**Who and why**
- The owner of a one-person machine workshop is building a tall filament printer for his own use. He needs its horizontal motion stage.
- The product is a CoreXY stage: two fixed motors and two belts together move one tool carriage in a flat plane.
- Volume: 1 a year.

**What it must do**
- Carriage travel of at least 275 × 275 mm.
- Carry a 0.5 kg extruder at 200 mm/s, with 10 m/s² acceleration.
- Find its home position on both axes without help.
- Let one person replace a belt with hand tools, leaving the frame together.

**What it must fit**
- The base matches the printer's column, 530 mm square, and can be fixed to it along all four sides.
- Overall room: 660 mm long, 600 mm wide, 160 mm high.
- A 320 × 320 mm print bed rises inside the frame. It may sit off-centre.
- The extruder's bracket and the clip for its leads each take four M3 screws on a 33 × 24 mm pattern.
- The controller is already bought: 24 V, two stepper drivers set to 1 A a phase, 16 microsteps, able to sense a stall, and one switch input.

**Conditions**
- Indoors, in an enclosure that warms from 20 to 50 °C.
- One person lifts the stage onto the column: 11 kg at most.

**Cost and making**
- Aim for 500 dollars or less in material and bought parts. The owner's hours are free.
- No money for tooling that would serve only this one stage.
- Raw stock and general screws on the shelf are in inch sizes. Precision parts can be ordered in metric.
- One pair of hands does all the assembly.

The designer's answer:

**What the belts have to pull**

The hardest move is along the frame, which I call Y, because the whole crossbeam goes with the tool. I budget 1.3 kg for the beam, 0.15 kg for the carriage and 0.5 kg for the extruder, so about 2 kg. At 10 m/s² that is 20 N. With the motor rotors and the seal drag I allow 28 N, shared by two belts, so 14 N each.

A NEMA 17 stepper of 0.52 N m at 1.7 A holds about 0.31 N m at the controller's 1 A. On a 20-tooth GT2 pulley, 6.37 mm in pitch radius, that is 48 N a belt. No reducer is needed. One turn is 40 mm, so 200 mm/s is 300 rpm, or 424 rpm for one motor on a diagonal. A 0.9° motor at 16 microsteps gives 160 steps per millimetre.

Preload is squeezed from both sides. The slack run can't fall below preload minus drive force, so 20 N keeps it taut at 14 N. Both runs pull on the motor shaft, which makes 40 N. Alone, a shaft rated for 28 N at 20 mm from the flange takes 28 × 22.5 / 14.95 = 42 N at the lower pulley, measured from the middle of its front bearing. So I set 20 N, cold, and go no higher.

The warm enclosure asks for more. The frame outgrows the glass cords, and the shafts then carry about 70 N. A plain 24 mm shaft would be 28 N short at the lower pulley. So both motors have 50 mm shafts, and a flanged F695 bearing in each mount's floor carries the shaft beyond the pulley.

**Keeping two loops apart**

In one plane the two belts would have to cross somewhere, by a twist or a step in level. I stack them instead, 72 and 88 mm above the frame's underside. Apart from 7 mm in the motors' places, each belt is the other's mirror image. The price is 16 mm of height.

Motors on the frame's flanks would make the stage 530 + 2 × 42.3 = 615 mm wide, over the 600 allowed. They go beyond one end, where there is length to spare. They stand shaft down on short pieces of aluminium tube. The upper belt's mount is 50.8 mm high. On that height the lower pulley would sit 25 mm below the flange, where the warm belt could bend the shaft with about 650 N mm at its front bearing, over the 630 it is rated for. So its mount is 38.1 mm high, and the end of its shaft runs on through a slot in the plate. One type of motor serves both belts.

The belt's outer run comes off the motor pulley and slants inward to the first corner. With a plain 22 mm idler there, its teeth would pass only 0.5 mm from those on the moving idler at the home end. A turned tyre with a 30 mm face on that one idler of each belt opens the gap to 3.9 mm.

Each idler is two F608 flanged bearings, flanges outward. They are cheap, and an M8 screw held in both walls of a tube carries two idlers. Four axles take sixteen bearings. Idlers on one-sided posts would lean under the belts.

**Frame and crossbeam**

The base is 40 × 40 mm aluminium T-slot profile: two 530 mm cross members with two 450 mm side members between them. Its slots give the column a fixing along every side. A profile 80 mm deep would be stiffer but would take the height to 185 mm.

One ring-shaped plate on top would waste most of its blank on the bed's opening. I use two strips of 6.35 mm aluminium, each milled with the Y rail's seat, the corner tube's holes and the motor's slots in one set-up. Turned over, the plate gets the same seat in its other face, so one drawing serves both sides. In steel of that thickness the strips would add nearly 3 kg and break the mass limit.

The crossbeam is just the X guide rail, 24 × 8 mm stainless, standing on edge. In its weak direction, over 370 mm, carriage and tool bend it 6.5 × 370³ / (48 × 200,000 × 1,024) = 0.03 mm at full acceleration. Its own mass brings that to about 0.05 mm. An aluminium profile behind it would add moving mass, cost and a face to machine.

Aluminium grows more than the rail: 397 × 30 × 13 × 10⁻⁶ = 0.15 mm between 20 and 50 °C. Bolted at both ends, the rail would drag the Y blocks sideways. It is bolted to tube P1 through a 6 mm spacer, and slides in a second block fixed to tube P2.

All four pulley tubes and the carriage are cut from one size of 50.8 mm square tube with a 3.175 mm wall. Solid blocks would cost more and need hollowing for the belts. A 1 mm step under each moving tube bears against the side of its Y block, so the belts' pull holds the tube square without relying on screw friction. The corner tubes stand on 12 mm printed risers, located by two dowels each.

The carriage is 36 mm of tube with one wall removed. Its two cheeks take the M3 patterns and a printed belt clamp each. Open belts, folded round posts in those clamps, can be changed with only the motor mounts loosened; closed loops could not.

For one set, ABS printing suits the risers, spacer, clamps, stop pads, home finger and switch bracket. None needs tooling. How far the clamps' posts and necks creep under the belts' pull at 50 °C must be worked out before release.

**Ends of travel, home and wiring**

At the motor end, pads on both moving tubes meet plate bolts while the blocks are still 1.9 mm short of the rail ends. At the home end the X rail meets a leg of the switch bracket on P3, 0.4 mm after the switch opens. The switch is on the fixed tube and its finger on the beam, so the switch's leads don't flex. Along the beam the carriage homes against P1 by the drivers' stall signal. Motor leads stay still, and the extruder's leads leave by their own clip.

**Putting it together alone**

The outer bearing is pressed into each motor mount through the hole for the motor's pilot. The shaft is then pressed into its inner ring in the vice, about 0.01 mm tight, or the ring would creep round under the belts' steady pull. A pin through the eye in the motor's rear cap pushes the shaft, and a short tube under the inner ring takes the push, so the balls take none. With both its rings tight, this bearing needs the wider C3 clearance. The motor's screws are tightened only once the shaft turns freely. Each plate gets its dowels, rail and motor on the bench, then slides onto its side member with the bolts hanging loose. An idler stack is built on a slave pin and pushed up a channel milled in the tube, which stops it under the axle hole. The frame is tightened with equal diagonals, and the plates with a gauge bar between the rails. Rail, carriage, clamps and belts follow. Then each motor mount is pulled back in its 10 mm slots to 20 N, until both pads touch their bolts together. The home finger, the bracket and its switch go on last.

**Check against the brief**

- Travel: met, 306 × 329 mm between stops for the 275 × 275 asked. An extruder bracket outside the cheeks takes its thickness off the 306 mm; 15 mm at each end is spare. The Y travel is centred 41 mm toward the motors.
- Speed and acceleration with 0.5 kg: to be tested. Holding force is 96 N against 28 N, but torque falls with speed: the motor's curve at 24 V and 1 A must first show 0.09 N m at 424 rpm. Belt stretch will let the tool lag, probably by more than the rail bends.
- Homing: Y has its switch; X by stall sensing is to be tested.
- Belt change: met. Four screws under its mount slacken a belt, and its open ends come out of the clamps edgewise.
- Column and room: met, 530 mm square base, 592 × 544 × 145 mm overall in 660 × 600 × 160. The coiled motor leads stand about 4 mm farther out at the back.
- Bed: met, 357 mm between the tubes and 450 mm between the cross members, for 320.
- Tool screws: met, one pattern in each cheek.
- Controller: met, 24 V, two motors at 1 A and one switch.
- Mass: met, estimated at 9.5 kg of 11. Adding up rounded figures gives 9.7: profiles 3.8, plates 1.5, Y rails 1.1, motors 0.7, beam 1.3, carriage 0.15, the rest 1.1.
- 50 °C: not shown for the belt clamps or the motor shafts, whose life is also to be tested. The frame outgrows the glass cords, and I estimate up to 15 N more in each belt. The shafts then carry about 70 N. Their rating allows 28 × 22.5 = 630 N mm of bending at the front bearing. With the outer bearing in place, and the front one taken as rigid, the upper belt's shaft gets 70 × 39.5 × (51.1² − 39.5²) / (2 × 51.1²) = 556 N mm, and the lower belt's 515. Both sums hold only while the bearings are in line and the motors don't pull. A short run can add nearly its whole 14 N: at 84 N the upper shaft gets 667 N mm, too much. The shafts must be recalculated with the front bearing's real give, stalls included, or motors with stronger shafts chosen. A stall adds up to 48 N, so I size the pieces for 83 N in a run.
- Cost: not costed. A priced parts list, against the 500 dollars, must come before any order. The motors' 50 mm shafts are a special order, which may add to it. The bare rail as beam, the shared tube, the standard bearings and the printed pieces serve it.

Two more trade-offs are mine. The risers and the rail spacer are plastic under clamped screws, so those need retightening after the first warm runs, the spacer's two with fresh plastic-safe thread locker. The home stop acts on one side of the beam only. That stays open: the beam's swing under the motors' 96 N has to be calculated, or a second stop put on P4.

design.py (build123d, millimetres) builds the pieces and their assembly, and ends with product, the parts list, where each made piece names the folder of its shop programs. Its other words: bodies: what moves as one, the first standing still; joins: how the copies of a body hold; joints: a tree, each at 0 in the pose drawn; stops: copies that meet at the end of a range; followers: pushed along until they touch; cables: drawn only; order: each copy with the way it comes from, and how far; show: about six seconds of the product at work; part_of: the larger machine; yearly: how many are made in a year; spec: the ratings, loads, sizes and flows of such a product; drives: what moves each axis; tools: tool points with their payload. Part 1 of 2:

FILE: design.py
"""Stacked-belt CoreXY stage of a filament printer.

The machine's Y axis runs along x and its X axis along y. Alpha is the back motor with the lower belt, beta the front
motor with the upper belt. P1 (front) and P2 (back) ride on the Y rails; P3 (front) and P4 (back) stand in the corners.
"""
import math
from functools import cache

from build123d import *


INCH = 25.4
ON = (Align.CENTER, Align.CENTER, Align.MIN)
UNDER = (Align.CENTER, Align.CENTER, Align.MAX)
SIDES = (1, -1)  # back, front
LEAD_IN = 0.4

# Threads: major diameter, pitch
UNC_5_16 = (7.94, 1.411)
UNF_10 = (4.83, 0.794)
UNC_6 = (3.5, 0.794)
M3, M4 = (3, 0.5), (4, 0.7)
M3_CLEAR, M4_CLEAR, NO_6_CLEAR, BOLT_CLEAR = 3.4, 4.5, 3.7, 8.5

# Frame of 40 x 40 T-slot profile with an 8 mm slot
FRAME = 530
PROFILE, PROFILE_R = 40, 2
SLOT_MOUTH, SLOT_LIP, LIP_R = 8.3, 4.3, 1  # takes a 5/16 bolt's square neck, 8.23 at most
SLOT_W, SLOT_SIDE, SLOT_DEEP, SLOT_R = 20, 3.8, 12.2, 0.5  # room behind the lips
CORE_D = 6.6  # tap drill of 5/16-18
VOID, VOID_AT, VOID_R = 6, 15, 1  # hollow in each corner
MEMBER_AT = (FRAME - PROFILE) / 2
SIDE_L = FRAME - 2 * PROFILE
CORE_TAP_L = 26
KEY_HOLE_D = 7  # lets the hexagon key through to a frame screw
SPARE_HOLE_Y = -48  # upright hole in the cross member at the idler end

# Side plates
PLATE_T = INCH / 4
PLATE_TOP = PROFILE + PLATE_T
PLATE_X0, PLATE_X1 = -327, 264
PLATE_IN, PLATE_OUT = 179, 260
TAB_X, TAB_OUT, TAB_R = -265, 272, 3.5  # wider end under the motor mount
BOLT_IN = 205  # last bolt in a side member
TENSION_W, TENSION_X, TENSION_RUN = 5.2, -299, 10  # slots for a motor mount's screws
SEAT_DEEP, SEAT_PLAY, SEAT_R = 1, 0.3, 1.5  # a Y rail's seat, whose inner flank is the datum
DOWEL_D, DOWEL_L, DOWEL_SPAN, DOWEL_TIGHT, DOWEL_FREE = 3, 22, 36, 2.98, 3.05  # two locate each corner tube

# Wide miniature ball guides, size 12
RAIL_W, RAIL_H, RAIL_EDGE = 24, 8, 0.4
RAIL_PITCH, RAIL_HOLE, RAIL_BORE, RAIL_SINK = 40, 4.5, 8, 4.5
Y_RAIL_Y, Y_RAIL_X0, Y_RAIL_L, Y_RAIL_END, Y_RAIL_HOLES = 198.5, -237.5, 410, 30, 10
X_RAIL_Z, X_RAIL_Y0, X_RAIL_L, X_RAIL_END, X_RAIL_HOLES = 81.5, -230, 463, 5, 12
BLOCK_W, BLOCK_H, BLOCK_GAP, BLOCK_PLAY = 40, 14, 3, 0.15
BLOCK_ACROSS, BLOCK_TAP_L = 28, 3.5
Y_BLOCK_L, Y_STEEL_L, Y_BLOCK_ALONG = 60, 47, 28
X_BLOCK_L, X_STEEL_L, X_BLOCK_ALONG = 44, 31, 15
CAP_STEP, WIPER_T, GREASE_D = 0.3, 1, 1.5
BALL_D, TRACK_D, TRACK_AT, TRACK_Z, RETURN_AT = 2.4, 2.5, 12.1, 5.4, 16.9  # ball circuits
EXPANSION_Y = 201.5  # the second X block is fixed to P2 and lets the rail slide as the frame warms

GANTRY_X = 12
CARRIAGE_Y = 35.5

# Pulley tubes of 2 x 2 x 1/8 in
TUBE, WALL = 2 * INCH, INCH / 8
BORE = TUBE - 2 * WALL
Y_RAIL_Z = PLATE_TOP - SEAT_DEEP
REGISTER = 1  # step under a moving tube, whose shoulder lies against the block's side
TUBE_Z = Y_RAIL_Z + BLOCK_H - REGISTER
TUBE_TOP = TUBE_Z + TUBE
TUBE_L = 59
TUBE_IN = -BLOCK_W / 2  # inner end, from the rail's middle
WALL_END = BLOCK_W / 2  # the side walls end here, to let the belts out
RAIL_WALL_END = 32  # P1's wall under the X rail is longer
AXLE_Y, AXLE_HOLE, AXLE_L = 229, 8.1, 60
AXLE_OUT = AXLE_Y - Y_RAIL_Y
CORNER_X = 198.5
CORNER_HOLE = 4.5
DRIVER_HOLE = 6.5  # in P2's far wall, for the expansion block's screws
RISER_L, RISER_R, RISER_H = 50, 3, TUBE_Z - PLATE_TOP
RAIL_STAND_OFF = BLOCK_H - RAIL_H
SPACER_L, SPACER_H, SPACER_R = 48, 26, 3

# Stop pads on the moving tubes' left walls
PAD_W, PAD_T, PAD_REACH, PAD_GAP, PAD_SCREWS = 18, 4, 10, 0.5, 10
PAD_FOOT, PAD_KNEE, PAD_SCREW_Z, PAD_TOP = -4, 5, 17, 22  # from the tube's underside

# Idlers: pairs of F608ZZ bearings
IDLER_BORE, IDLER_D, IDLER_W, FLANGE_D, FLANGE_T = 8, 22, 7, 25, 1.5
INNER_D, OUTER_BORE, IDLER_BALL, IDLER_BALLS, SHIELD_T, SHIELD_SUNK = 12.1, 17.9, 4, 7, 0.3, 0.4
STACK_WASHER_T, COLLAR_L, STACK_PLAY = 2, 4, 0.1  # the axle's nut draws floor and roof together by the play
CHANNEL_H, CHANNEL_R, CHANNEL_PLAY = 45.5, 5, 0.1  # milled in floor and roof: it guides a stack in and stops it under the axle
STACK_FOOT = TUBE_Z + (TUBE - CHANNEL_H) / 2
LEVEL_STEP = 2 * IDLER_W + STACK_WASHER_T
ALPHA_Z = STACK_FOOT + COLLAR_L + IDLER_W
BETA_Z = ALPHA_Z + LEVEL_STEP
SLEEVE_D, SLEEVE_BORE, SLEEVE_EDGE = 12, 8.2, 0.3
SLEEVE_L = CHANNEL_H - STACK_PLAY - COLLAR_L - LEVEL_STEP - 2 * IDLER_W
CHANNEL_W, CHANNEL_END = SLEEVE_D + CHANNEL_PLAY + 2 * CHANNEL_R, AXLE_OUT - (SLEEVE_D + CHANNEL_PLAY) / 2

# A tyre on the first corner idler of each belt keeps the run from the motor 3.9 clear of the teeth on the moving idler
TYRE_D, TYRE_RIM_D, TYRE_RECESS_D, TYRE_W = 30, 33, 26, 2 * IDLER_W
TYRE_FACE, TYRE_BORE, TYRE_PLAY, TYRE_EDGE = 10.5, 21.99, 0.1, 0.3  # M7 seat; the bearings meet before the second flange seats
TYRE_LAND = TYRE_W - 2 * FLANGE_T - TYRE_PLAY

# GT2 belts and 20-tooth pulleys
BELT_W, BELT_PITCH = 9, 2
BELT_PRELOAD = 20  # N, set cold: no tighter, for the motors' shafts; no slacker, for the drives' rated force. An outer run then sounds at 42 Hz
BELT_BACK, BELT_LAND, BELT_TIP = 0.38, 0.26, 0.96  # from the pitch line
TOOTH_ROOT, TOOTH_TIP = 1.1, 0.5
CORDS, CORD_D = 7, 1.3
PULLEY_TEETH, PULLEY_OD, PULLEY_FACE, PULLEY_FLANGE_T = 20, 12.2, 10.5, 1
PULLEY_HUB_D, PULLEY_HUB_L, GROOVE_DEEP, GROOVE_MOUTH, GROOVE_FLOOR = 16, 7, 0.75, 1.35, 0.8
PULLEY_R = PULLEY_TEETH * BELT_PITCH / (2 * math.pi)
SET_SCREW_L = 5
ON_BACK, ON_TEETH, ON_TYRE = IDLER_D / 2 + BELT_BACK, IDLER_D / 2 + BELT_TIP, TYRE_D / 2 + BELT_TIP  # pitch radius on an idler

# NEMA 17 motors and their mounts
MOTOR, MOTOR_L, MOTOR_R, MOTOR_HOLES, MOTOR_TAP_L = 42.3, 48, 5.5, 31, 4.5
PILOT_D, PILOT_H, SHAFT_D, SHAFT_L, FLAT_AT, FLAT_L, FLAT_END = 22, 2, 5, 50, 1.5, 9, 25  # the shaft is round again beyond the flat, for its outer bearing
FRONT_CAP, REAR_CAP, STATOR_D, REAR_EYE = 9, 10, 50, 8.5
STACK_L = MOTOR_L - FRONT_CAP - REAR_CAP
YOKE_R, POLE_W, SHOE_R, SHOE_ANGLE, ROTOR_D, AIR_GAP, ROTOR_TEETH = 18, 5, 14.5, 36, 26, 0.1, 100
FORMER_T, COIL_T, COIL_R0, COIL_R1, COIL_ROOM, COIL_ROOM_D = 0.4, 2.3, 14.8, 17.4, 4, 37.5
MAGNET_D, MAGNET_T = 22, 2
SHAFT_BEARING_D, SHAFT_BEARING_W, SHAFT_RING_D, WAVE_T = 16, 5, 8.5, 0.6  # 625 bearings
REAR_SEAT_Z = 1.5 - MOTOR_L
TIE_HEAD_D, TIE_HEAD_H, TIE_L = 5.5, 2.2, 39
GROMMET_W, GROMMET_H, GROMMET_L, GROMMET_Z = 9, 4, 3.5, 7 - MOTOR_L
LEAD_D, LEAD_STEP = 1.5, 1.8
HANKS = [(150, 45, 1.5, 5), (50, -55, 2.5, 7)]  # coiled leads: bearing from +x, half their angle, turns, bulge
HANK_Z, HANK_H, HANK_GAP = 27, 13, 2.5
PLUG_SIDES, PLUG_Z = (90, 180), 12  # where each plug lies against its motor
PLUG_L, PLUG_PITCH, PLUG_T = 14, 2.54, 2.6
MOUNT_L, PILOT_HOLE = 43, 22.2
ALPHA_MOUNT_H, BETA_MOUNT_H = 1.5 * INCH, 2 * INCH
ALPHA_X, BETA_X = -294.5, -301.5
MOTOR_Y = AXLE_Y + ON_BACK + PULLEY_R  # keeps the inner belt run parallel to the rail

# An F695ZZ bearing in each mount's floor carries the motor's shaft beyond the pulley
TAIL_D, TAIL_W, TAIL_FLANGE_D, TAIL_FLANGE_T, TAIL_SEAT = 13, 4, 15, 1, 12.99
TAIL_RING_D, TAIL_TRACK_R, TAIL_BALL, TAIL_BALLS = 7.5, 4.5, 2, 8
TAIL_BORE = 4.99  # press fit on the motor's shaft
TAIL_SLOT_W = 7  # in the plate, for the end of the alpha motor's shaft

# Carriage and belt clamps
CARRIAGE_H = 36
TOOL_SPAN, TOOL_RISE = 33, 24  # four M3 in each cheek, for the extruder's bracket and the clip of its leads
CLAMP_Z = (ALPHA_Z + BETA_Z) / 2
CLAMP_SLOT_W, CLAMP_SLOT_Y, CLAMP_SLOT_DEEP, CLAMP_R = 2.1, 7.6, 9.4, 5  # the fold is 2.26 thick
CLAMP_W, CLAMP_L, CLAMP_H, CLAMP_WEB = IDLER_D, 18.5, LEVEL_STEP + CLAMP_SLOT_DEEP, LEVEL_STEP - CLAMP_SLOT_DEEP
POST_D, POST_X, LOOP_D, NECK_R = 4.4, 5.6, 6.9, 1.5  # the loop round the post is 7.08 across
CLAMP_SCREWS = 12
FOLD_GAP, NECK_X = 1.5, 4.2  # between the pitch lines of a folded end; from the post to where they part
LONG_TAIL, SHORT_TAIL = 21.5, 6  # a belt's cut ends, from the clamp's middle

# Home finger on P1, switch on P3
FINGER_H, FINGER_W, FINGER_HEEL, FINGER_BODY = 12, 12, 7.5, 14
FINGER_REACH, FINGER_T, FINGER_L, FINGER_R = 29.5, 3, 21, 12
LIP_H = 4  # hangs over the tube's edge and keeps the bracket from turning
BUFFER_W, BUFFER_H, BUFFER_RAMP = 16, 10, 8  # the bracket's leg, which stops the X rail
BRACKET_T, BRACKET_LEFT, BRACKET_RIGHT, BRACKET_IN, BRACKET_OUT, BRACKET_R = 7.6, 15, 8.5, 6, 27, 4
SWITCH_DX, SWITCH_DY, SWITCH_PILOT = -9.5, -16, 1.7
SWITCH_L, SWITCH_H, SWITCH_T, SWITCH_FOOT, SWITCH_HOLES, SWITCH_HOLE = 19.8, 10.2, 6.4, 2.9, 9.5, 2.35
PLUNGER_D, PLUNGER_AT, PLUNGER_FREE, PLUNGER_TRAVEL = 2, 2.5, 8.9, 1
PLUNGER_TRIP, PLUNGER_PRESSED = 0.5, 0.9  # where it switches; where the beam meets the buffer
LUGS, LUG_L, LUG_W, LUG_T, LUG_EYE = (-8, 0.8, 8), 6.4, 3.2, 0.5, 1.6
BUNDLE_D, BUSH_L = 2 * LEAD_D, 6  # the switch's two leads, and their bush in P3's roof
STRAP_W, STRAP_T, LATCH_L, LATCH_W, LATCH_H, EYE_D, EYE_T = 3.6, 1.2, 4.6, 6, 6.4, 4.4, 1.8  # their cable tie

# Fasteners. The screws in blocks and tube walls, and the pulleys' set screws, go in with thread locker
# Those that pass through a printed piece take a plastic-safe cyanoacrylate grade
BOLT_L, BOLT_HEAD_D, BOLT_HEAD_H, BOLT_NECK = INCH, 18.3, 4.4, 3  # short neck to ASME B18.5, 3.15 at most: it ends under the plate
PLATE_WASHER_T, STAR_T, MOUNT_WASHER_T, SPRING_WASHER_T, WAVE_WASHER_T = 1.6, 0.6, 1.2, 1, 0.5
PLATE_NUT_H, SMALL_NUT_H = 6.75, 2.8
FRAME_SCREW_L, MOUNT_SCREW_L = INCH, INCH / 2
RAIL_SCREW_L, CORNER_SCREW_L, FINGER_SCREW_L, BRACKET_SCREW_L = 5 / 8 * INCH, 5 / 4 * INCH, 5 / 8 * INCH, INCH / 2
MOTOR_SCREW_L = 8


def square(along, across):
    """The corners of a hole pattern."""
    return [(i * along / 2, j * across / 2) for i in SIDES for j in SIDES]


def rounded(corners):
    """An outline through corners (x, y, radius)."""
    with BuildSketch() as outline:
        Polygon(*[corner[:2] for corner in corners], align=None)
        for radius in sorted({corner[2] for corner in corners} - {0}):
            spots = [corner[:2] for corner in corners if corner[2] == radius]
            fillet([v for v in outline.vertices() if any(math.dist(spot, (v.X, v.Y)) < 1e-4 for spot in spots)], radius)
    return outline.sketch


# ---------------------------------------------------------------- Frame

def profile_corners():
    half, mouth, room = PROFILE / 2, SLOT_MOUTH / 2, SLOT_W / 2
    lip, side, floor = half - SLOT_LIP, half - SLOT_LIP - SLOT_SIDE, half - SLOT_DEEP
    flank = [(mouth, half, LIP_R), *[(u, v, SLOT_R) for u, v in ((mouth, lip), (room, lip), (room, side), (room - side + floor, floor))]]
    face = [(half, half, PROFILE_R), *flank, *[(-u, v, r) for u, v, r in flank[::-1]]]
    return [(u * c - v * s, u * s + v * c, r) for c, s in ((1, 0), (0, 1), (-1, 0), (0, -1)) for u, v, r in face]


@cache
def profile_section():
    with BuildSketch() as section:
        add(rounded(profile_corners()))
        Circle(CORE_D / 2, mode=Mode.SUBTRACT)
        with GridLocations(2 * VOID_AT, 2 * VOID_AT, 2, 2):
            RectangleRounded(VOID, VOID, VOID_R, mode=Mode.SUBTRACT)
    return section.sketch


def make_side_member():
    with BuildPart() as member:
        extrude(Plane.YZ * profile_section(), amount=SIDE_L / 2, both=True)
        with Locations(Plane.YZ.offset(SIDE_L / 2), Plane.ZY.offset(SIDE_L / 2)):
            CounterSinkHole(UNC_5_16[0] / 2, UNC_5_16[0] / 2 + LEAD_IN, CORE_TAP_L, counter_sink_angle=90)
    return member.part


def make_motor_end_member():
    with BuildPart() as member:
        extrude(Plane.ZX * profile_section(), amount=FRAME / 2, both=True)
        with Locations(Plane.YZ), Locations((MEMBER_AT, 0), (-MEMBER_AT, 0)):
            Hole(KEY_HOLE_D / 2)
    return member.part


def make_idler_end_member():
    with BuildPart() as member:
        add(make_motor_end_member())
        with Locations((0, SPARE_HOLE_Y)):
            Hole(KEY_HOLE_D / 2)
    return member.part


PLATE_CORNERS = [(PLATE_X0, PLATE_IN, 0), (PLATE_X1, PLATE_IN, 0), (PLATE_X1, PLATE_OUT, 0), (TAB_X, PLATE_OUT, TAB_R), (TAB_X, TAB_OUT, 0), (PLATE_X0, TAB_OUT, 0)]
STOP_BOLT = (-MEMBER_AT, Y_RAIL_Y)  # also stops the Y block, and has no room for a washer
WASHER_BOLTS = [(MEMBER_AT, Y_RAIL_Y), *[(x, MEMBER_AT) for x in (-MEMBER_AT, -BOLT_IN, 0, BOLT_IN, MEMBER_AT)]]
PLATE_BOLTS = [STOP_BOLT, *WASHER_BOLTS]
RAIL_SCREWS = [(Y_RAIL_X0 + Y_RAIL_END + k * RAIL_PITCH, Y_RAIL_Y) for k in range(Y_RAIL_HOLES)]
TUBE_HOLES = square(Y_BLOCK_ALONG, BLOCK_ACROSS)
CORNER_SCREWS = [(CORNER_X + u, Y_RAIL_Y + v) for u, v in TUBE_HOLES]
DOWEL_HOLES = [(s * DOWEL_SPAN / 2, 0) for s in SIDES]
CORNER_DOWELS = [(CORNER_X + u, Y_RAIL_Y + v) for u, v in DOWEL_HOLES]
SEAT_X0, SEAT_Y0, SEAT_L, SEAT_W = Y_RAIL_X0 - SEAT_R, Y_RAIL_Y - RAIL_W / 2, Y_RAIL_L + 2 * SEAT_R, RAIL_W + SEAT_PLAY
MOTOR_SCREWS = square(MOTOR_HOLES, MOTOR_HOLES)
TENSION_SLOTS = [(TENSION_X + u, MOTOR_Y + v) for u, v in MOTOR_SCREWS]


def make_side_plate():
    """The back plate; turned over, it is the front one, so it has the rail's seat in both faces."""
    with BuildPart() as plate:
        extrude(rounded(PLATE_CORNERS), amount=PLATE_T)
        with Locations(*PLATE_BOLTS):
            Hole(BOLT_CLEAR / 2)
        with Locations(*RAIL_SCREWS, *CORNER_SCREWS):
            Hole(NO_6_CLEAR / 2)
        with Locations(*CORNER_DOWELS):
            Hole(DOWEL_TIGHT / 2)
        with BuildSketch():
            with Locations(*TENSION_SLOTS):
                SlotCenterToCenter(TENSION_RUN, TENSION_W)
            with Locations((TENSION_X, MOTOR_Y)):
                SlotCenterToCenter(TENSION_RUN, TAIL_SLOT_W)
        extrude(amount=PLATE_T, mode=Mode.SUBTRACT)
        with BuildSketch(Plane.XY, Plane.XY.offset(PLATE_T - SEAT_DEEP)):
            with Locations((SEAT_X0, SEAT_Y0)):
                RectangleRounded(SEAT_L, SEAT_W, SEAT_R, align=Align.MIN)
        extrude(amount=SEAT_DEEP, mode=Mode.SUBTRACT)
    return plate.part


# ---------------------------------------------------------------- Guides (bought): along x, the rail's underside on z = 0

def guide_rail(length, end, holes):
    with BuildPart() as rail:
        with BuildSketch(Plane.YZ) as section:
            Rectangle(RAIL_W, RAIL_H, align=(Align.CENTER, Align.MIN))
            chamfer(section.vertices(), RAIL_EDGE)
            with Locations((TRACK_AT, TRACK_Z), (-TRACK_AT, TRACK_Z)):
                Circle(TRACK_D / 2, mode=Mode.SUBTRACT)
        extrude(amount=length)
        with Locations(*[(end + k * RAIL_PITCH, 0, RAIL_H) for k in range(holes)]):
            CounterBoreHole(RAIL_HOLE / 2, RAIL_BORE / 2, RAIL_SINK)
    return rail.part


def block_section(step):
    """A block's section, less step all round the outside."""
    with BuildSketch() as section:
        with Locations((0, BLOCK_GAP)):
            Rectangle(BLOCK_W - 2 * step, BLOCK_H - BLOCK_GAP - step, align=(Align.CENTER, Align.MIN))
        chamfer(section.vertices(), RAIL_EDGE)
        Rectangle(RAIL_W + 2 * BLOCK_PLAY, RAIL_H + BLOCK_PLAY, align=(Align.CENTER, Align.MIN), mode=Mode.SUBTRACT)
    return section.sketch


def block_steel(length, along):
    with BuildPart() as steel:
        with BuildSketch(Plane.YZ):
            add(block_section(0))
            with Locations(*[(s * at, TRACK_Z) for s in SIDES for at in (TRACK_AT, RETURN_AT)]):
                Circle(TRACK_D / 2, mode=Mode.SUBTRACT)
        extrude(amount=length / 2, both=True)
        with Locations(*[(u, v, BLOCK_H) for u, v in square(along, BLOCK_ACROSS)]):
            Hole(M3[0] / 2, BLOCK_TAP_L)
    return steel.part


def block_caps(length, steel_length):
    """Both end caps, with the balls' turns, the grease holes and the nitrile wipers, all as one piece."""
    turn = (RETURN_AT - TRACK_AT) / 2
    with BuildPart() as caps:
        extrude(Plane.YZ.offset(steel_length / 2) * block_section(CAP_STEP), amount=(length - steel_length) / 2 - WIPER_T)
        with BuildSketch(Plane.YZ.offset(length / 2 - WIPER_T)):
            add(block_section(2 * CAP_STEP))
            with Locations((TRACK_AT, TRACK_Z), (-TRACK_AT, TRACK_Z)):
                Circle(TRACK_D / 2 - BLOCK_PLAY)
        extrude(amount=WIPER_T)
        with Locations(*[(steel_length / 2, s * (TRACK_AT + turn), TRACK_Z) for s in SIDES]):
            Torus(turn, TRACK_D / 2, mode=Mode.SUBTRACT)
        with Locations(Plane.YZ.offset(length / 2)), Locations((0, (RAIL_H + BLOCK_H) / 2)):
            Hole(GREASE_D / 2, 3 * WIPER_T)
        mirror(about=Plane.YZ)
    return caps.part


def block_balls(steel_length):
    """Two circuits of balls."""
    with BuildSketch(Plane.XY.offset(TRACK_Z)) as circuit:
        with Locations((0, (TRACK_AT + RETURN_AT) / 2)):
            SlotCenterToCenter(steel_length, RETURN_AT - TRACK_AT)
    track = circuit.sketch.wire()
    count = int(track.length / (1.1 * BALL_D))
    centres = [track @ (k / count) for k in range(count)]
    with BuildPart() as balls:
        with Locations(*[(p.X, s * p.Y, p.Z) for p in centres for s in SIDES]):
            Sphere(BALL_D / 2)
    return balls.part


def make_y_rail():
    return guide_rail(Y_RAIL_L, Y_RAIL_END, Y_RAIL_HOLES)


def make_y_block():
    return block_steel(Y_STEEL_L, Y_BLOCK_ALONG)


def make_y_block_caps():
    return block_caps(Y_BLOCK_L, Y_STEEL_L)


def make_y_block_balls():
    return block_balls(Y_STEEL_L)


def make_x_rail():
    return guide_rail(X_RAIL_L, X_RAIL_END, X_RAIL_HOLES)


def make_x_block():
    return block_steel(X_STEEL_L, X_BLOCK_ALONG)


def make_x_block_caps():
    return block_caps(X_BLOCK_L, X_STEEL_L)


def make_x_block_balls():
    return block_balls(X_STEEL_L)


# ---------------------------------------------------------------- Pulley tubes: origin over the rail's middle, +y outward

X_RAIL_SCREWS = [X_RAIL_Y0 + X_RAIL_END + k * RAIL_PITCH for k in range(2)]
RAIL_WALL_HOLES = [(-y - Y_RAIL_Y, X_RAIL_Z - TUBE_Z) for y in X_RAIL_SCREWS]
X_BLOCK_HOLES = square(X_BLOCK_ALONG, BLOCK_ACROSS)
EXPANSION_HOLES = [(EXPANSION_Y - Y_RAIL_Y + u, X_RAIL_Z - TUBE_Z + v) for u, v in X_BLOCK_HOLES]
PAD_HOLES = [(s * PAD_SCREWS / 2, PAD_SCREW_Z) for s in SIDES]
BRACKET_HOLE, FINGER_HOLE = TUBE_HOLES[1], TUBE_HOLES[3]  # tapped 6-32 in the roof; the key still passes


def pulley_tube(hole, left_end=WALL_END, tapped=None):
    """The holes in the roof let the driver through to the screws in the floor."""
    with BuildPart() as tube:
        with BuildSketch(Plane.XZ.offset(-TUBE_IN)):
            with Locations((0, TUBE / 2)):
                Rectangle(TUBE, TUBE)
                Rectangle(BORE, BORE, mode=Mode.SUBTRACT)
        extrude(amount=-TUBE_L)
        with Locations((-(TUBE - WALL) / 2, left_end), ((TUBE - WALL) / 2, WALL_END)):
            Box(WALL, TUBE_L, TUBE, align=(Align.CENTER, Align.MIN, Align.MIN), mode=Mode.SUBTRACT)
        with BuildSketch(Plane.XZ.offset(-CHANNEL_END)):
            with Locations((0, TUBE / 2)):
                RectangleRounded(CHANNEL_W, CHANNEL_H, CHANNEL_R)
        extrude(amount=-TUBE_L, mode=Mode.SUBTRACT)
        with BuildSketch(Plane.XZ.offset(-TUBE_IN - TUBE_L)):
            with Locations((0, TUBE / 2)):
                RectangleRounded(CHANNEL_W + 2 * LEAD_IN, CHANNEL_H + 2 * LEAD_IN, CHANNEL_R + LEAD_IN)
        extrude(amount=2 * LEAD_IN, taper=45, mode=Mode.SUBTRACT)
        with Locations(*[(u, v, z) for u, v in TUBE_HOLES for z in (WALL, TUBE) if (u, v) != tapped or z == WALL]):
            Hole(hole / 2, WALL)
        with Locations((0, AXLE_OUT, TUBE)):
            CounterSinkHole(AXLE_HOLE / 2, AXLE_HOLE / 2 + LEAD_IN, counter_sink_angle=90)
        if tapped:
            with Locations((*tapped, TUBE)):
                CounterSinkHole(UNC_6[0] / 2, UNC_6[0] / 2 + LEAD_IN, WALL, counter_sink_angle=90)
    return tube.part


def moving_tube(pad_side, left_end=WALL_END, tapped=None):
    """The belts pull the register's shoulder against the block, which holds the tube square to the Y rail."""
    with BuildPart() as tube:
        add(pulley_tube(NO_6_CLEAR, left_end, tapped))
        Box(TUBE, BLOCK_W, REGISTER, align=ON, mode=Mode.SUBTRACT)
        with Locations(Plane.YZ.offset((pad_side * (TUBE - WALL) + WALL) / 2)), Locations(*PAD_HOLES):
            Hole(M3[0] / 2, WALL)
    return tube.part


def make_p1_tube():
    with BuildPart() as tube:
        add(moving_tube(1, RAIL_WALL_END, FINGER_HOLE))
        with Locations(Plane.YZ.offset(-BORE / 2)), Locations(*RAIL_WALL_HOLES):
            Hole(M4[0] / 2, WALL)
    return tube.part


def make_p2_tube():
    with BuildPart() as tube:
        add(moving_tube(-1))
        with Locations(Plane.YZ.offset(TUBE / 2)), Locations(*EXPANSION_HOLES):
            Hole(M3_CLEAR / 2, WALL)
        with Locations(Plane.YZ.offset(-BORE / 2)), Locations(*EXPANSION_HOLES):
            Hole(DRIVER_HOLE / 2, WALL)
    return tube.part


def make_corner_tube():
    with BuildPart() as tube:
        add(pulley_tube(CORNER_HOLE, tapped=BRACKET_HOLE))
        with Locations(Plane((0, 0, 0), x_dir=(1, 0, 0), z_dir=(0, 0, -1))), Locations(*DOWEL_HOLES):
            CounterSinkHole(DOWEL_FREE / 2, DOWEL_FREE / 2 + LEAD_IN, WALL, counter_sink_angle=90)
    return tube.part


def make_corner_riser():
    """Lifts a corner tube as high as a rail and block lift a moving one."""
    with BuildPart() as riser:
        with BuildSketch():
            RectangleRounded(RISER_L, BLOCK_W, RISER_R)
        extrude(amount=RISER_H)
        with Locations(*TUBE_HOLES):
            Hole(CORNER_HOLE / 2)
        with Locations(*DOWEL_HOLES):
            Hole(M3_CLEAR / 2)
    return riser.part


def make_stop_pad():
    """It hangs in front of a Y block's wiper, clear of it, and meets the stop bolt while the whole block is still on the rail."""
    nose, heel = (TUBE - Y_BLOCK_L) / 2 - PAD_GAP, REGISTER + PAD_GAP
    outline = [(0, heel, 0), (0, PAD_TOP, 0), (-PAD_T, PAD_TOP, 1), (-PAD_T, PAD_KNEE + PAD_REACH - PAD_T, 1), (-PAD_REACH, PAD_KNEE, 1),
               (-PAD_REACH, PAD_FOOT, 0), (nose, PAD_FOOT, 0), (nose, heel, 1)]
    with BuildPart() as pad:
        extrude(Plane.XZ * rounded(outline), amount=PAD_W / 2, both=True)
        with Locations(Plane.YZ), Locations(*PAD_HOLES):
            Hole(M3_CLEAR / 2)
    return pad.part


def make_rail_spacer():
    """Holds the X rail as far off P1 as the expansion block holds it off P2."""
    with BuildPart() as spacer:
        with BuildSketch():
            RectangleRounded(SPACER_L, SPACER_H, SPACER_R)
        extrude(amount=RAIL_STAND_OFF)
        with GridLocations(RAIL_PITCH, 1, 2, 1):
            Hole(M4_CLEAR / 2)
    return spacer.part


def axle_spacer(length):
    with BuildPart() as spacer:
        Cylinder(SLEEVE_D / 2, length, align=ON)
        Hole(SLEEVE_BORE / 2)
        chamfer(spacer.edges().filter_by(GeomType.CIRCLE), SLEEVE_EDGE)
    return spacer.part


def make_idler_collar():
    return axle_spacer(COLLAR_L)


def make_idler_sleeve():
    return axle_spacer(SLEEVE_L)


def make_idler_tyre():
    """A bearing is pressed in from each side, with its flange in the recess."""
    with BuildPart() as tyre:
        Cylinder(TYRE_RIM_D / 2, TYRE_W)
        chamfer(tyre.edges().filter_by(GeomType.CIRCLE), TYRE_EDGE)
        with BuildSketch():
            Circle(TYRE_RIM_D / 2)
            Circle(TYRE_D / 2, mode=Mode.SUBTRACT)
        extrude(amount=TYRE_FACE / 2, both=True, mode=Mode.SUBTRACT)
        with Locations(Plane.XY.offset(TYRE_W / 2), Plane.YX.offset(TYRE_W / 2)):
            CounterBoreHole(TYRE_BORE / 2, TYRE_RECESS_D / 2, (TYRE_W - TYRE_LAND) / 2)
        chamfer(tyre.edges().filter_by(GeomType.CIRCLE).group_by(SortBy.RADIUS)[0], TYRE_EDGE)
    return tyre.part


# F608ZZ (bought): the flange lies on z = 0

IDLER_TRACK_R = (INNER_D + OUTER_BORE) / 4


def make_idler_inner_ring():
    with BuildPart() as ring:
        with BuildSketch(Plane.XZ) as section:
            with Locations((IDLER_BORE / 2, 0)):
                Rectangle((INNER_D - IDLER_BORE) / 2, IDLER_W, align=Align.MIN)
            chamfer(section.vertices().group_by(Axis.X)[0], 0.3)
            with Locations((IDLER_TRACK_R, IDLER_W / 2)):
                Circle(IDLER_BALL / 2 + 0.04, mode=Mode.SUBTRACT)
        revolve(axis=Axis.Z)
    return ring.part


def make_idler_outer_ring():
    """With its flange and both shields."""
    shield_r = INNER_D / 2 + 0.1
    with BuildPart() as ring:
        with BuildSketch(Plane.XZ):
            with Locations((OUTER_BORE / 2, 0)):
                Rectangle((IDLER_D - OUTER_BORE) / 2, IDLER_W, align=Align.MIN)
                Rectangle((FLANGE_D - OUTER_BORE) / 2, FLANGE_T, align=Align.MIN)
            with Locations((shield_r, SHIELD_SUNK), (shield_r, IDLER_W - SHIELD_SUNK - SHIELD_T)):
                Rectangle(OUTER_BORE / 2 - shield_r, SHIELD_T, align=Align.MIN)
            with Locations((IDLER_TRACK_R, IDLER_W / 2)):
                Circle(IDLER_BALL / 2 + 0.01, mode=Mode.SUBTRACT)
        revolve(axis=Axis.Z)
    return ring.part


def make_idler_balls():
    with BuildPart() as balls:
        with Locations((0, 0, IDLER_W / 2)), PolarLocations(IDLER_TRACK_R, IDLER_BALLS):
            Sphere(IDLER_BALL / 2)
    return balls.part


# ---------------------------------------------------------------- Motor mounts

def motor_mount(height):
    """The tapped holes in the floor have four turns of thread, and let the key through to the motor's screws."""
    with BuildPart() as mount:
        with BuildSketch(Plane.YZ):
            with Locations((0, height / 2)):
                Rectangle(TUBE, height)
                Rectangle(BORE, height - 2 * WALL, mode=Mode.SUBTRACT)
        extrude(amount=MOUNT_L / 2, both=True)
        with Locations((0, 0, height)):  # NEMA 17 face
            CounterSinkHole(PILOT_HOLE / 2, PILOT_HOLE / 2 + LEAD_IN, WALL, counter_sink_angle=90)
            with Locations(*MOTOR_SCREWS):
                Hole(M3_CLEAR / 2, WALL)
        with Locations((0, 0, WALL)), Locations(*MOTOR_SCREWS):
            Hole(UNF_10[0] / 2, WALL)
        with Locations((0, 0, WALL)):
            Hole(TAIL_SEAT / 2, WALL)
    return mount.part


def make_alpha_mount():
    return motor_mount(ALPHA_MOUNT_H)


def make_beta_mount():
    return motor_mount(BETA_MOUNT_H)


# Stepper motor (bought): the flange lies on z = 0, the shaft points to +z, the leads leave at -y

STACK_Z = -FRONT_CAP - STACK_L / 2
REAR_BEARING_Z = REAR_SEAT_Z + WAVE_T


def make_motor_front_cap():
    with BuildPart() as cap:
        with BuildSketch():
            RectangleRounded(MOTOR, MOTOR, MOTOR_R)
        extrude(amount=-FRONT_CAP)
        Cylinder(PILOT_D / 2, PILOT_H, align=ON)
        chamfer(cap.edges().group_by(Axis.Z)[-1], LEAD_IN)
        with Locations(Plane.YX.offset(FRONT_CAP)):
            Hole(COIL_ROOM_D / 2, COIL_ROOM)
            CounterBoreHole(REAR_EYE / 2 + 1, SHAFT_BEARING_D / 2, FRONT_CAP)
        with Locations(*MOTOR_SCREWS):
            Hole(M3[0] / 2)
    return cap.part


def make_motor_rear_cap():
    with BuildPart() as cap:
        with BuildSketch(Plane.XY.offset(-MOTOR_L)):
            RectangleRounded(MOTOR, MOTOR, MOTOR_R)
        extrude(amount=REAR_CAP)
        chamfer(cap.faces().sort_by(Axis.Z)[0].edges(), LEAD_IN)
        with Locations((0, 0, REAR_CAP - MOTOR_L)):
            Hole(COIL_ROOM_D / 2, COIL_ROOM + 1)
            CounterBoreHole(REAR_EYE / 2, SHAFT_BEARING_D / 2, REAR_CAP - MOTOR_L - REAR_SEAT_Z)
        with Locations(Plane.YX.offset(MOTOR_L)), Locations(*MOTOR_SCREWS):
            CounterBoreHole(M3_CLEAR / 2, TIE_HEAD_D / 2 + 0.3, TIE_HEAD_H)
        with Locations((0, -MOTOR / 2, GROMMET_Z)):
            Box(GROMMET_W, 2 * GROMMET_L, GROMMET_H, mode=Mode.SUBTRACT)
    return cap.part


def make_motor_stator():
    """Laminations with eight poles."""
    bore_r = ROTOR_D / 2 + AIR_GAP
    with BuildSketch() as shoes:
        with PolarLocations(0, 8):
            Polygon((0, 0), (YOKE_R, -YOKE_R * math.tan(math.radians(SHOE_ANGLE / 2))), (YOKE_R, YOKE_R * math.tan(math.radians(SHOE_ANGLE / 2))), align=None)
        Circle(SHOE_R, mode=Mode.INTERSECT)
    with BuildPart() as stator:
        with BuildSketch(Plane.XY.offset(STACK_Z)):
            Rectangle(MOTOR, MOTOR)
            Circle(STATOR_D / 2, mode=Mode.INTERSECT)
            RegularPolygon(YOKE_R, 8, major_radius=False, rotation=22.5, mode=Mode.SUBTRACT)
            with PolarLocations(0, 4, angular_range=180):
                Rectangle(2 * YOKE_R + 1, POLE_W)
            add(shoes.sketch)
            Circle(bore_r, mode=Mode.SUBTRACT)
            with Locations(*MOTOR_SCREWS):
                Circle(M3_CLEAR / 2, mode=Mode.SUBTRACT)
        extrude(amount=STACK_L / 2, both=True)
    return stator.part


def round_poles(inside, thickness):
    """A band round each of the eight poles."""
    with BuildPart() as bands:
        with BuildSketch(*[Plane.YZ.rotated((0, 0, 45 * k)).offset(COIL_R0) for k in range(8)]):
            with Locations((0, STACK_Z)):
                RectangleRounded(POLE_W + 2 * (inside + thickness), STACK_L + 2 * (inside + thickness), thickness)
                Rectangle(POLE_W + 2 * inside, STACK_L + 2 * inside, mode=Mode.SUBTRACT)
        extrude(amount=COIL_R1 - COIL_R0)
    return bands.part


def make_motor_formers():
    return round_poles(0, FORMER_T)


def make_motor_coils():
    return round_poles(FORMER_T, COIL_T)


def make_motor_rotor():
    """Flatted shaft, two toothed segments half a tooth apart, the magnet and the bearings' inner rings."""
    segment = (STACK_L - MAGNET_T) / 2
    tooth = math.pi * ROTOR_D / ROTOR_TEETH / 2
    with BuildSketch() as toothed:
        Circle(ROTOR_D / 2)
        with PolarLocations(ROTOR_D / 2, ROTOR_TEETH):
            RegularPolygon(tooth, 3, rotation=180, mode=Mode.SUBTRACT)
    with BuildPart() as rotor:
        with Locations((0, 0, SHAFT_L)):
            Cylinder(SHAFT_D / 2, SHAFT_L - REAR_SEAT_Z, align=UNDER)
        chamfer(rotor.edges().filter_by(GeomType.CIRCLE), 0.3)
        with Locations((FLAT_AT, 0, FLAT_END)):
            Box(SHAFT_D, SHAFT_D, FLAT_L, align=(Align.MIN, Align.CENTER, Align.MAX), mode=Mode.SUBTRACT)
        with Locations((0, 0, REAR_BEARING_Z)):
            Cylinder(SHAFT_RING_D / 2, -REAR_BEARING_Z, align=ON)
        with Locations((0, 0, STACK_Z)):
            Cylinder(MAGNET_D / 2, MAGNET_T)
        extrude(Pos(Z=STACK_Z + MAGNET_T / 2) * toothed.sketch, amount=segment)
        extrude(Pos(Z=STACK_Z - MAGNET_T / 2) * Rot(Z=180 / ROTOR_TEETH) * toothed.sketch, amount=-segment)
    return rotor.part


def make_motor_bearings():
    """Outer rings of both 625 bearings, and the wave washer behind the rear one."""
    with BuildPart() as bearings:
        with Locations((0, 0, -SHAFT_BEARING_W), (0, 0, REAR_BEARING_Z)):
            Cylinder(SHAFT_BEARING_D / 2, SHAFT_BEARING_W, align=ON)
        Hole(SHAFT_RING_D / 2 + 0.04)
        with BuildSketch(Plane.XY.offset(REAR_SEAT_Z)):
            Circle(SHAFT_BEARING_D / 2 - 0.3)
            Circle(SHAFT_BEARING_D / 2 - 2, mode=Mode.SUBTRACT)
        extrude(amount=WAVE_T)
    return bearings.part


def make_motor_ties():
    with BuildPart() as ties:
        with Locations(*[Location((u, v, TIE_HEAD_H - MOTOR_L), (180, 0, 0)) for u, v in MOTOR_SCREWS]):
            add(pan_screw(M3[0], TIE_L, TIE_HEAD_D, TIE_HEAD_H))
    return ties.part


LEAD_OFFSETS = [(k - 1.5) * LEAD_STEP for k in range(4)]


def make_motor_grommet():
    with BuildPart() as grommet:
        with BuildSketch(Plane.XZ.offset(MOTOR / 2)):
            with Locations((0, GROMMET_Z)):
                Rectangle(GROMMET_W, GROMMET_H)
            with Locations(*[(x, GROMMET_Z) for x in LEAD_OFFSETS]):
                Circle(LEAD_D / 2, mode=Mode.SUBTRACT)
        extrude(amount=-GROMMET_L)
    return grommet.part


def plug(ways):
    """A keyed 2.54 mm crimp housing along x; the leads enter at x = 0."""
    with BuildPart() as housing:
        Box(PLUG_L, ways * PLUG_PITCH, PLUG_T, align=(Align.MIN, Align.CENTER, Align.MIN))
        with Locations((PLUG_L, 0, PLUG_T)):
            Box(PLUG_L / 2, 1.2, 0.8, align=(Align.MAX, Align.CENTER, Align.MIN))
        with Locations(Plane.YZ), Locations((0, PLUG_T / 2)), GridLocations(PLUG_PITCH, 1, ways, 1):
            Hole(LEAD_D / 2 + 0.1)
    return housing.part


def make_motor_plug():
    return plug(4)


# F695ZZ (bought): it stands on z = 0, with its flange on top

def make_shaft_bearing_ring():
    """Outer ring, flange and shields, as one piece."""
    with BuildPart() as ring:
        Cylinder(TAIL_D / 2, TAIL_W, align=ON)
        with Locations((0, 0, TAIL_W)):
            Cylinder(TAIL_FLANGE_D / 2, TAIL_FLANGE_T, align=UNDER)
        Hole(TAIL_RING_D / 2 + 0.1)
        with Locations((0, 0, TAIL_W / 2)):
            Torus(TAIL_TRACK_R, TAIL_BALL / 2 + 0.04, mode=Mode.SUBTRACT)
    return ring.part


def make_shaft_bearing_core():
    """Inner ring and balls, as one piece."""
    with BuildPart() as core:
        Cylinder(TAIL_RING_D / 2, TAIL_W, align=ON)
        with Locations((0, 0, TAIL_W / 2)), PolarLocations(TAIL_TRACK_R, TAIL_BALLS):
            Sphere(TAIL_BALL / 2)
        Hole(TAIL_BORE / 2)
    return core.part


# Drive pulley (bought): the middle of its teeth lies on z = 0, the hub toward +z

HUB_Z = PULLEY_FACE / 2 + PULLEY_FLANGE_T
SET_SCREW_Z = HUB_Z + PULLEY_HUB_L / 2
SET_SCREW_SEATS = {0: FLAT_AT, 90: SHAFT_D / 2}  # direction: where the tip bears


def make_drive_pulley():
    with BuildPart() as pulley:
        with BuildSketch():
            Circle(PULLEY_OD / 2)
            with PolarLocations(PULLEY_OD / 2, PULLEY_TEETH):
                Polygon((0, -GROOVE_MOUTH / 2), (0, GROOVE_MOUTH / 2), (-GROOVE_DEEP, GROOVE_FLOOR / 2), (-GROOVE_DEEP, -GROOVE_FLOOR / 2), align=None, mode=Mode.SUBTRACT)
        extrude(amount=PULLEY_FACE / 2, both=True)
        with Locations((0, 0, -PULLEY_FACE / 2)):
            Cylinder(PULLEY_HUB_D / 2, PULLEY_FLANGE_T, align=UNDER)
        with Locations((0, 0, PULLEY_FACE / 2)):
            Cylinder(PULLEY_HUB_D / 2, PULLEY_FLANGE_T + PULLEY_HUB_L, align=ON)
        with Locations(Plane.YX.offset(HUB_Z)):
            CounterSinkHole(SHAFT_D / 2, SHAFT_D / 2 + LEAD_IN, counter_sink_angle=90)
        with Locations(*[Pos(Z=SET_SCREW_Z) * Rot(Z=angle) * Rot(Y=90) for angle in SET_SCREW_SEATS]):
            Cylinder(M3[0] / 2, PULLEY_HUB_D, align=ON, mode=Mode.SUBTRACT)
    return pulley.part


# ---------------------------------------------------------------- Carriage

CLAMP_HOLES = [(s * CLAMP_SCREWS / 2, CLAMP_Z - X_RAIL_Z) for s in SIDES]
TOOL_HOLES = square(TOOL_SPAN, TOOL_RISE)


def make_carriage():
    """A length of upright tube with its left wall cut away. The extruder's bracket is screwed to its cheeks, beside the belt clamps."""
    with BuildPart() as carriage:
        with BuildSketch():
            Rectangle(TUBE, TUBE)
            Rectangle(BORE, BORE, mode=Mode.SUBTRACT)
        extrude(amount=CARRIAGE_H / 2, both=True)
        split(bisect_by=Plane.YZ.offset(-BORE / 2))
        with Locations(Plane.YZ.offset(TUBE / 2)), Locations(*X_BLOCK_HOLES):
            Hole(M3_CLEAR / 2, WALL)
        with Locations(Plane.XZ), Locations(*CLAMP_HOLES, *TOOL_HOLES):
            Hole(M3[0] / 2)
    return carriage.part


def clamp_slot():
    """The way of one folded belt end: round a corner and along a slot to the pocket for its loop."""
    wall, lobe, edge = CLAMP_SLOT_Y - CLAMP_SLOT_W / 2, CLAMP_SLOT_Y + CLAMP_SLOT_W / 2, -CLAMP_W / 2
    with BuildSketch() as slot:
        add(rounded([(POST_X, wall, 0), (POST_X, lobe, 0), (edge, lobe, CLAMP_R), (edge, CLAMP_L, 0), (edge - 1, CLAMP_L, 0), (edge - 1, wall, 0)]))
        with Locations((POST_X, CLAMP_SLOT_Y)):
            Circle(LOOP_D / 2)
        fillet([v for v in slot.vertices() if 0 < v.X < POST_X], NECK_R)
    return slot.sketch


CLAMP_LEVELS = [Pos(Z=CLAMP_WEB / 2), Rot(Y=180) * Pos(Z=CLAMP_WEB / 2)]  # the lower slot opens the other way


def make_belt_clamp():
    """As wide as an idler, so that the belts leave it parallel to the X rail. It sits on the carriage at y = 0.

    The posts stand on the web. Slot and pocket squeeze the belt, so a slack end stays in, and a taut loop wedges in the
    pocket's neck, which takes the pull off the post.
    """
    with BuildPart() as post:
        Cylinder(POST_D / 2, CLAMP_SLOT_DEEP, align=ON)
        chamfer(post.edges().group_by(Axis.Z)[-1], LEAD_IN)
    with BuildPart() as clamp:
        Box(CLAMP_W, CLAMP_L, CLAMP_H, align=(Align.CENTER, Align.MIN, Align.CENTER))
        for level in CLAMP_LEVELS:
            extrude(level * clamp_slot(), amount=CLAMP_SLOT_DEEP, mode=Mode.SUBTRACT)
            with Locations(level * Pos(POST_X, CLAMP_SLOT_Y)):
                add(post.part)
        with Locations(Plane.XZ), GridLocations(CLAMP_SCREWS, 1, 2, 1):
            Hole(M3_CLEAR / 2)
    return clamp.part


# ---------------------------------------------------------------- Belts (bought)
# Each belt is one open length from clamp to clamp. Its two folded ends and the stretch from the pulley to the far
# corner keep their shape and have their teeth; the runs between them grow and shrink, and are smooth

def belt_wheels(motor_x, carriage_y):
    """What the beta belt bends round, end to end: (x, y, pitch radius), negative where it turns on its back."""
    front, back = carriage_y - TUBE / 2 - CLAMP_SLOT_Y, carriage_y + TUBE / 2 + CLAMP_SLOT_Y
    fold, neck, loop, lobe = FOLD_GAP / 2, FOLD_GAP / 2 + NECK_R, POST_D / 2 + BELT_TIP, CLAMP_W / 2 - CLAMP_R
    g = GANTRY_X
    return [(g + LONG_TAIL, front + fold, 0),
            (g - POST_X + NECK_X, front + neck, -NECK_R), (g - POST_X, front, loop), (g - POST_X + NECK_X, front - neck, -NECK_R),
            (g + lobe, front - fold - CLAMP_R - BELT_BACK, -CLAMP_R - BELT_BACK),
            (g, -AXLE_Y, -ON_BACK), (motor_x, -MOTOR_Y, PULLEY_R), (CORNER_X, -AXLE_Y, ON_TYRE), (CORNER_X, AXLE_Y, ON_TEETH), (g, AXLE_Y, ON_TEETH),
            (g - lobe, back - fold + CLAMP_R + BELT_TIP, CLAMP_R + BELT_TIP),
            (g + POST_X - NECK_X, back - neck, -NECK_R), (g + POST_X, back, loop), (g + POST_X - NECK_X, back + neck, -NECK_R),
            (g - SHORT_TAIL, back + fold, 0)]


FIRST_POST, FIRST_LOBE, NEAR_IDLER, PULLEY, FAR_CORNER, FAR_IDLER, LAST_LOBE, LAST_POST = 2, 4, 5, 6, 8, 9, 10, 12  # places in belt_wheels


def belt_path(wheels):
    """The pitch line as runs and wraps in turn: (distance from the first end, length, start, heading, radius or 0)."""
    path, done, before = [], 0, None
    for (x0, y0, r0), (x1, y1, r1) in zip(wheels, wheels[1:]):
        span = math.hypot(x1 - x0, y1 - y0)
        heading = math.atan2(y1 - y0, x1 - x0) - math.asin((r1 - r0) / span)
        if r0:
            wrap = abs(r0) * ((heading - before) * math.copysign(1, r0) % math.tau)
            path.append((done, wrap, (x0 + r0 * math.sin(before), y0 - r0 * math.cos(before)), before, r0))
            done += wrap
        run = math.sqrt(span**2 - (r1 - r0) ** 2)
        path.append((done, run, (x0 + r0 * math.sin(heading), y0 - r0 * math.cos(heading)), heading, 0))
        done, before = done + run, heading
    return path


def belt_point(path, s, side):
    """The point s along the pitch line, and side toward the teeth."""
    done, _, (x, y), heading, r = [stretch for stretch in path if stretch[0] <= max(s, 0)][-1]
    if not r:
        return x + (s - done) * math.cos(heading) - side * math.sin(heading), y + (s - done) * math.sin(heading) + side * math.cos(heading)
    now = heading + (s - done) / r
    return x - r * math.sin(heading) + (r - side) * math.sin(now), y + r * math.cos(heading) - (r - side) * math.cos(now)


def belt_teeth(path):
    """Where the teeth lie: in the pulley's grooves, and between each other in both folds."""
    first, drive, last = (path[2 * k - 1] for k in (FIRST_POST, PULLEY, LAST_POST))
    marks = [first[0] + first[1] / 2 + BELT_PITCH / 4, drive[0] + math.pi / 2 * PULLEY_R, last[0] + last[1] / 2 + BELT_PITCH / 4]
    teeth = [marks[0] - k * BELT_PITCH for k in range(30, 0, -1)]
    for a, b in zip(marks, marks[1:]):
        count = round((b - a) / BELT_PITCH)
        teeth += [a + (b - a) * k / count for k in range(count)]
    return teeth + [marks[-1] + k * BELT_PITCH for k in range(30)]


def belt_outline(path, start, end):
    tooth = [(-TOOTH_ROOT / 2, BELT_LAND), (-TOOTH_TIP / 2, BELT_TIP), (TOOTH_TIP / 2, BELT_TIP), (TOOTH_ROOT / 2, BELT_LAND)]
    toothed = [(at + u, side) for at in belt_teeth(path) if start + TOOTH_ROOT < at < end - TOOTH_ROOT for u, side in tooth]
    corners = [belt_point(path, *p) for p in [(end, -BELT_BACK), (end, BELT_LAND), *toothed[::-1], (start, BELT_LAND), (start, -BELT_BACK)]]
    edges = [Edge.make_line(a, b) for a, b in zip(corners, corners[1:])]
    for done, length, _, _, radius in path:  # the smooth back
        a, b = max(done, start), min(done + length, end)
        if b - a > 1e-6:
            ends = [belt_point(path, s, -BELT_BACK) for s in (a, (a + b) / 2, b)]
            edges.append(Edge.make_three_point_arc(*ends) if radius else Edge.make_line(ends[0], ends[2]))
    return Face(Wire(edges))


def belt_stretches(path):
    """From and to of the three stretches that keep their shape: the first fold, pulley to far corner, the last fold."""
    meets, leaves = (lambda k: path[2 * k - 1][0]), (lambda k: path[2 * k][0])
    beside_clamp = CLAMP_L - CLAMP_SLOT_Y - CLAMP_R
    return (0, leaves(FIRST_LOBE) + beside_clamp), (meets(PULLEY) - MOUNT_L / 2, leaves(FAR_CORNER) + IDLER_D / 2), (meets(LAST_LOBE) - beside_clamp, sum(path[-1][:2]))


def belt_stretch(path, k):
    with BuildPart() as belt:
        extrude(Pos(Z=-BELT_W / 2) * belt_outline(path, *belt_stretches(path)[k]), amount=BELT_W, dir=(0, 0, 1), clean=False)
    return belt.part


BETA_PATH = belt_path(belt_wheels(BETA_X, CARRIAGE_Y))
ALPHA_PATH = belt_path(belt_wheels(ALPHA_X, -CARRIAGE_Y))  # the same way round, turned over about x


def make_beta_belt():
    return belt_stretch(BETA_PATH, 1)


def make_alpha_belt():
    return belt_stretch(ALPHA_PATH, 1)


def make_belt_first_end():
    return belt_stretch(BETA_PATH, 0)


def make_belt_last_end():
    return belt_stretch(BETA_PATH, 2)


# ---------------------------------------------------------------- Home finger and switch: origin at the screw, on the tube's roof

HOME_HOLE = Y_BLOCK_ALONG / 2  # both use a driver hole in the roof
TUBE_EDGE = TUBE / 2 - HOME_HOLE
FINGER_LEAD = FINGER_REACH - TUBE_EDGE - BLOCK_H  # the finger's face stands so far ahead of the X rail
BUFFER_X = SWITCH_DX - PLUNGER_FREE + PLUNGER_PRESSED - FINGER_LEAD

def make_home_finger():
    """Its arm presses the switch. It is set by swinging it on its screw, 0.25 mm a degree, with the beam at the buffer."""
    half, inner = FINGER_W / 2, FINGER_REACH - FINGER_T
    outline = [(-FINGER_HEEL, half, half - 0.1), (-FINGER_HEEL, -half, half - 0.1), (FINGER_BODY, -half, 4), (FINGER_BODY, half - FINGER_T, 3),
               (inner, half - FINGER_T, FINGER_R - FINGER_T), (inner, -FINGER_L, 1), (FINGER_REACH, -FINGER_L, 1), (FINGER_REACH, half, FINGER_R)]
    with BuildPart() as finger:
        extrude(rounded(outline), amount=FINGER_H)
        Hole(NO_6_CLEAR / 2)
    return finger.part


SWITCH_SCREWS = [(SWITCH_DX, SWITCH_DY + s * SWITCH_HOLES / 2) for s in SIDES]


def make_switch_bracket():
    """Its leg lies against P3's wall and takes the motors' full push, so that finger and switch take none of it."""
    length, pad = BRACKET_IN + BRACKET_OUT, X_RAIL_Z - TUBE_TOP
    with BuildPart() as bracket:
        with BuildSketch():
            with Locations((-BRACKET_LEFT, -BRACKET_OUT)):
                RectangleRounded(BRACKET_LEFT + BRACKET_RIGHT, length, BRACKET_R, align=Align.MIN)
        extrude(amount=BRACKET_T)
        with Locations((-BRACKET_LEFT, BRACKET_IN - length / 2, 0)):
            Box(BRACKET_LEFT - TUBE_EDGE, length - 2 * BRACKET_R, LIP_H, align=(Align.MIN, Align.CENTER, Align.MAX))
        with BuildSketch(Plane.XZ.offset(-SWITCH_DY)):
            Polygon((-TUBE_EDGE, 0), (-BRACKET_LEFT, 0), (-BRACKET_LEFT, pad + BUFFER_RAMP), (BUFFER_X, pad), (BUFFER_X, pad - BUFFER_H), (-TUBE_EDGE, pad - BUFFER_H), align=None)
        extrude(amount=BUFFER_W / 2, both=True)
        Hole(NO_6_CLEAR / 2)
        with Locations((0, 0, BRACKET_T)), Locations(*SWITCH_SCREWS):
            Hole(SWITCH_PILOT / 2, BRACKET_T)
    return bracket.part


# Microswitch (bought): it lies on z = 0, the origin between its holes, the plunger toward -x

SWITCH_FACE = SWITCH_H - SWITCH_FOOT


def make_switch_case():
    with BuildPart() as case:
        with Locations((SWITCH_FOOT, 0, 0)):
            Box(SWITCH_H, SWITCH_L, SWITCH_T, align=(Align.MAX, Align.CENTER, Align.MIN))
        chamfer(case.edges().filter_by(Axis.Z), 0.4)
        with GridLocations(1, SWITCH_HOLES, 1, 2):
            Hole(SWITCH_HOLE / 2)
        with Locations(Location((-SWITCH_FACE, PLUNGER_AT, SWITCH_T / 2), (0, -90, 0))):
            Hole(PLUNGER_D / 2 + 0.05, 1.2 + PLUNGER_TRAVEL)
    return case.part


def make_switch_plunger():
    with BuildPart() as plunger:
        with Locations(Location((-PLUNGER_FREE, PLUNGER_AT, SWITCH_T / 2), (0, 90, 0))):
            Cylinder(PLUNGER_D / 2, PLUNGER_FREE - SWITCH_FACE + 1.2, align=ON)
        fillet(plunger.edges().group_by(Axis.X)[0], 0.4)
    return plunger.part


def make_switch_lugs():
    with BuildPart() as lugs:
        with Locations(*[(SWITCH_FOOT, -y, SWITCH_T / 2) for y in LUGS]):
            Box(LUG_L, LUG_T, LUG_W, align=(Align.MIN, Align.CENTER, Align.CENTER))
        with Locations(Location((SWITCH_FOOT + LUG_L - LUG_EYE, 0, SWITCH_T / 2), (90, 0, 0))):
            Hole(LUG_EYE / 2)
    return lugs.part


def make_switch_plug():
    return plug(2)


def make_lead_bush():
    """As squeezed into its hole."""
    return washer(BUNDLE_D, CORNER_HOLE, BUSH_L)


BUNDLE_AT = (EYE_D + LATCH_L + BUNDLE_D / 2, (LATCH_H + STRAP_T + BUNDLE_D) / 2)


def make_lead_tie():
    """Its eye lies on z = 0; the leads run through it along y."""
    with BuildPart() as tie:
        Cylinder(EYE_D, EYE_T, align=ON)
        Box(EYE_D, LATCH_W, EYE_T, align=(Align.MIN, Align.CENTER, Align.MIN))
        Hole(EYE_D / 2)
        with Locations((EYE_D, 0, 0)):
            Box(LATCH_L, LATCH_W, LATCH_H, align=(Align.MIN, Align.CENTER, Align.MIN))
        with BuildSketch(Plane.XZ):
            with Locations(BUNDLE_AT):
                Circle(BUNDLE_D / 2 + STRAP_T)
                Circle(BUNDLE_D / 2, mode=Mode.SUBTRACT)
        extrude(amount=STRAP_W / 2, both=True)
    return tie.part


# ---------------------------------------------------------------- Fasteners (bought): a screw's head bears on z = 0

def shank(d, length):
    with BuildPart() as rod:
        Cylinder(d / 2, length, align=UNDER)
        chamfer(rod.edges().group_by(Axis.Z)[0], min(0.12 * d, 0.6))
    return rod.part


def domed_head(d, height, rim, crown):
    with BuildPart() as head:
        with BuildSketch(Plane.XZ):
            with BuildLine():
                Polyline((crown / 2, height), (0, height), (0, 0), (d / 2, 0), (d / 2, rim))
                RadiusArc((crown / 2, height), (d / 2, rim), 1.2 * math.hypot((d - crown) / 2, height - rim))
            make_face()
        revolve(axis=Axis.Z)
    return head.part


def socket_screw(d, length, head_d, head_h, key, button=False):
    with BuildPart() as screw:
        if button:
            add(domed_head(head_d, head_h, 0.15 * head_h, 1.25 * key))
        else:
            Cylinder(head_d / 2, head_h, align=ON)
            chamfer(screw.edges().group_by(Axis.Z)[-1], 0.1 * head_h)
        add(shank(d, length))
        with BuildSketch(Plane.XY.offset(head_h)):
            RegularPolygon(key / 2, 6, major_radius=False)
        extrude(amount=-0.55 * head_h, mode=Mode.SUBTRACT)
    return screw.part


def pan_screw(d, length, head_d, head_h):
    with BuildPart() as screw:
        add(domed_head(head_d, head_h, 0.45 * head_h, 0.6 * head_d))
        add(shank(d, length))
        with Locations((0, 0, head_h)), PolarLocations(0, 2, angular_range=180):
            Box(0.5 * head_d, 0.13 * head_d, 0.55 * head_h, align=UNDER, mode=Mode.SUBTRACT)
    return screw.part


def hex_nut(d, flats, height):
    with BuildPart() as nut:
        Cylinder(0.58 * flats, height, align=ON)
        chamfer(nut.edges().filter_by(GeomType.CIRCLE), 0.075 * flats)
        with BuildSketch():
            RegularPolygon(flats / 2, 6, major_radius=False)
        extrude(amount=height, mode=Mode.INTERSECT)
        Hole(d / 2)
    return nut.part
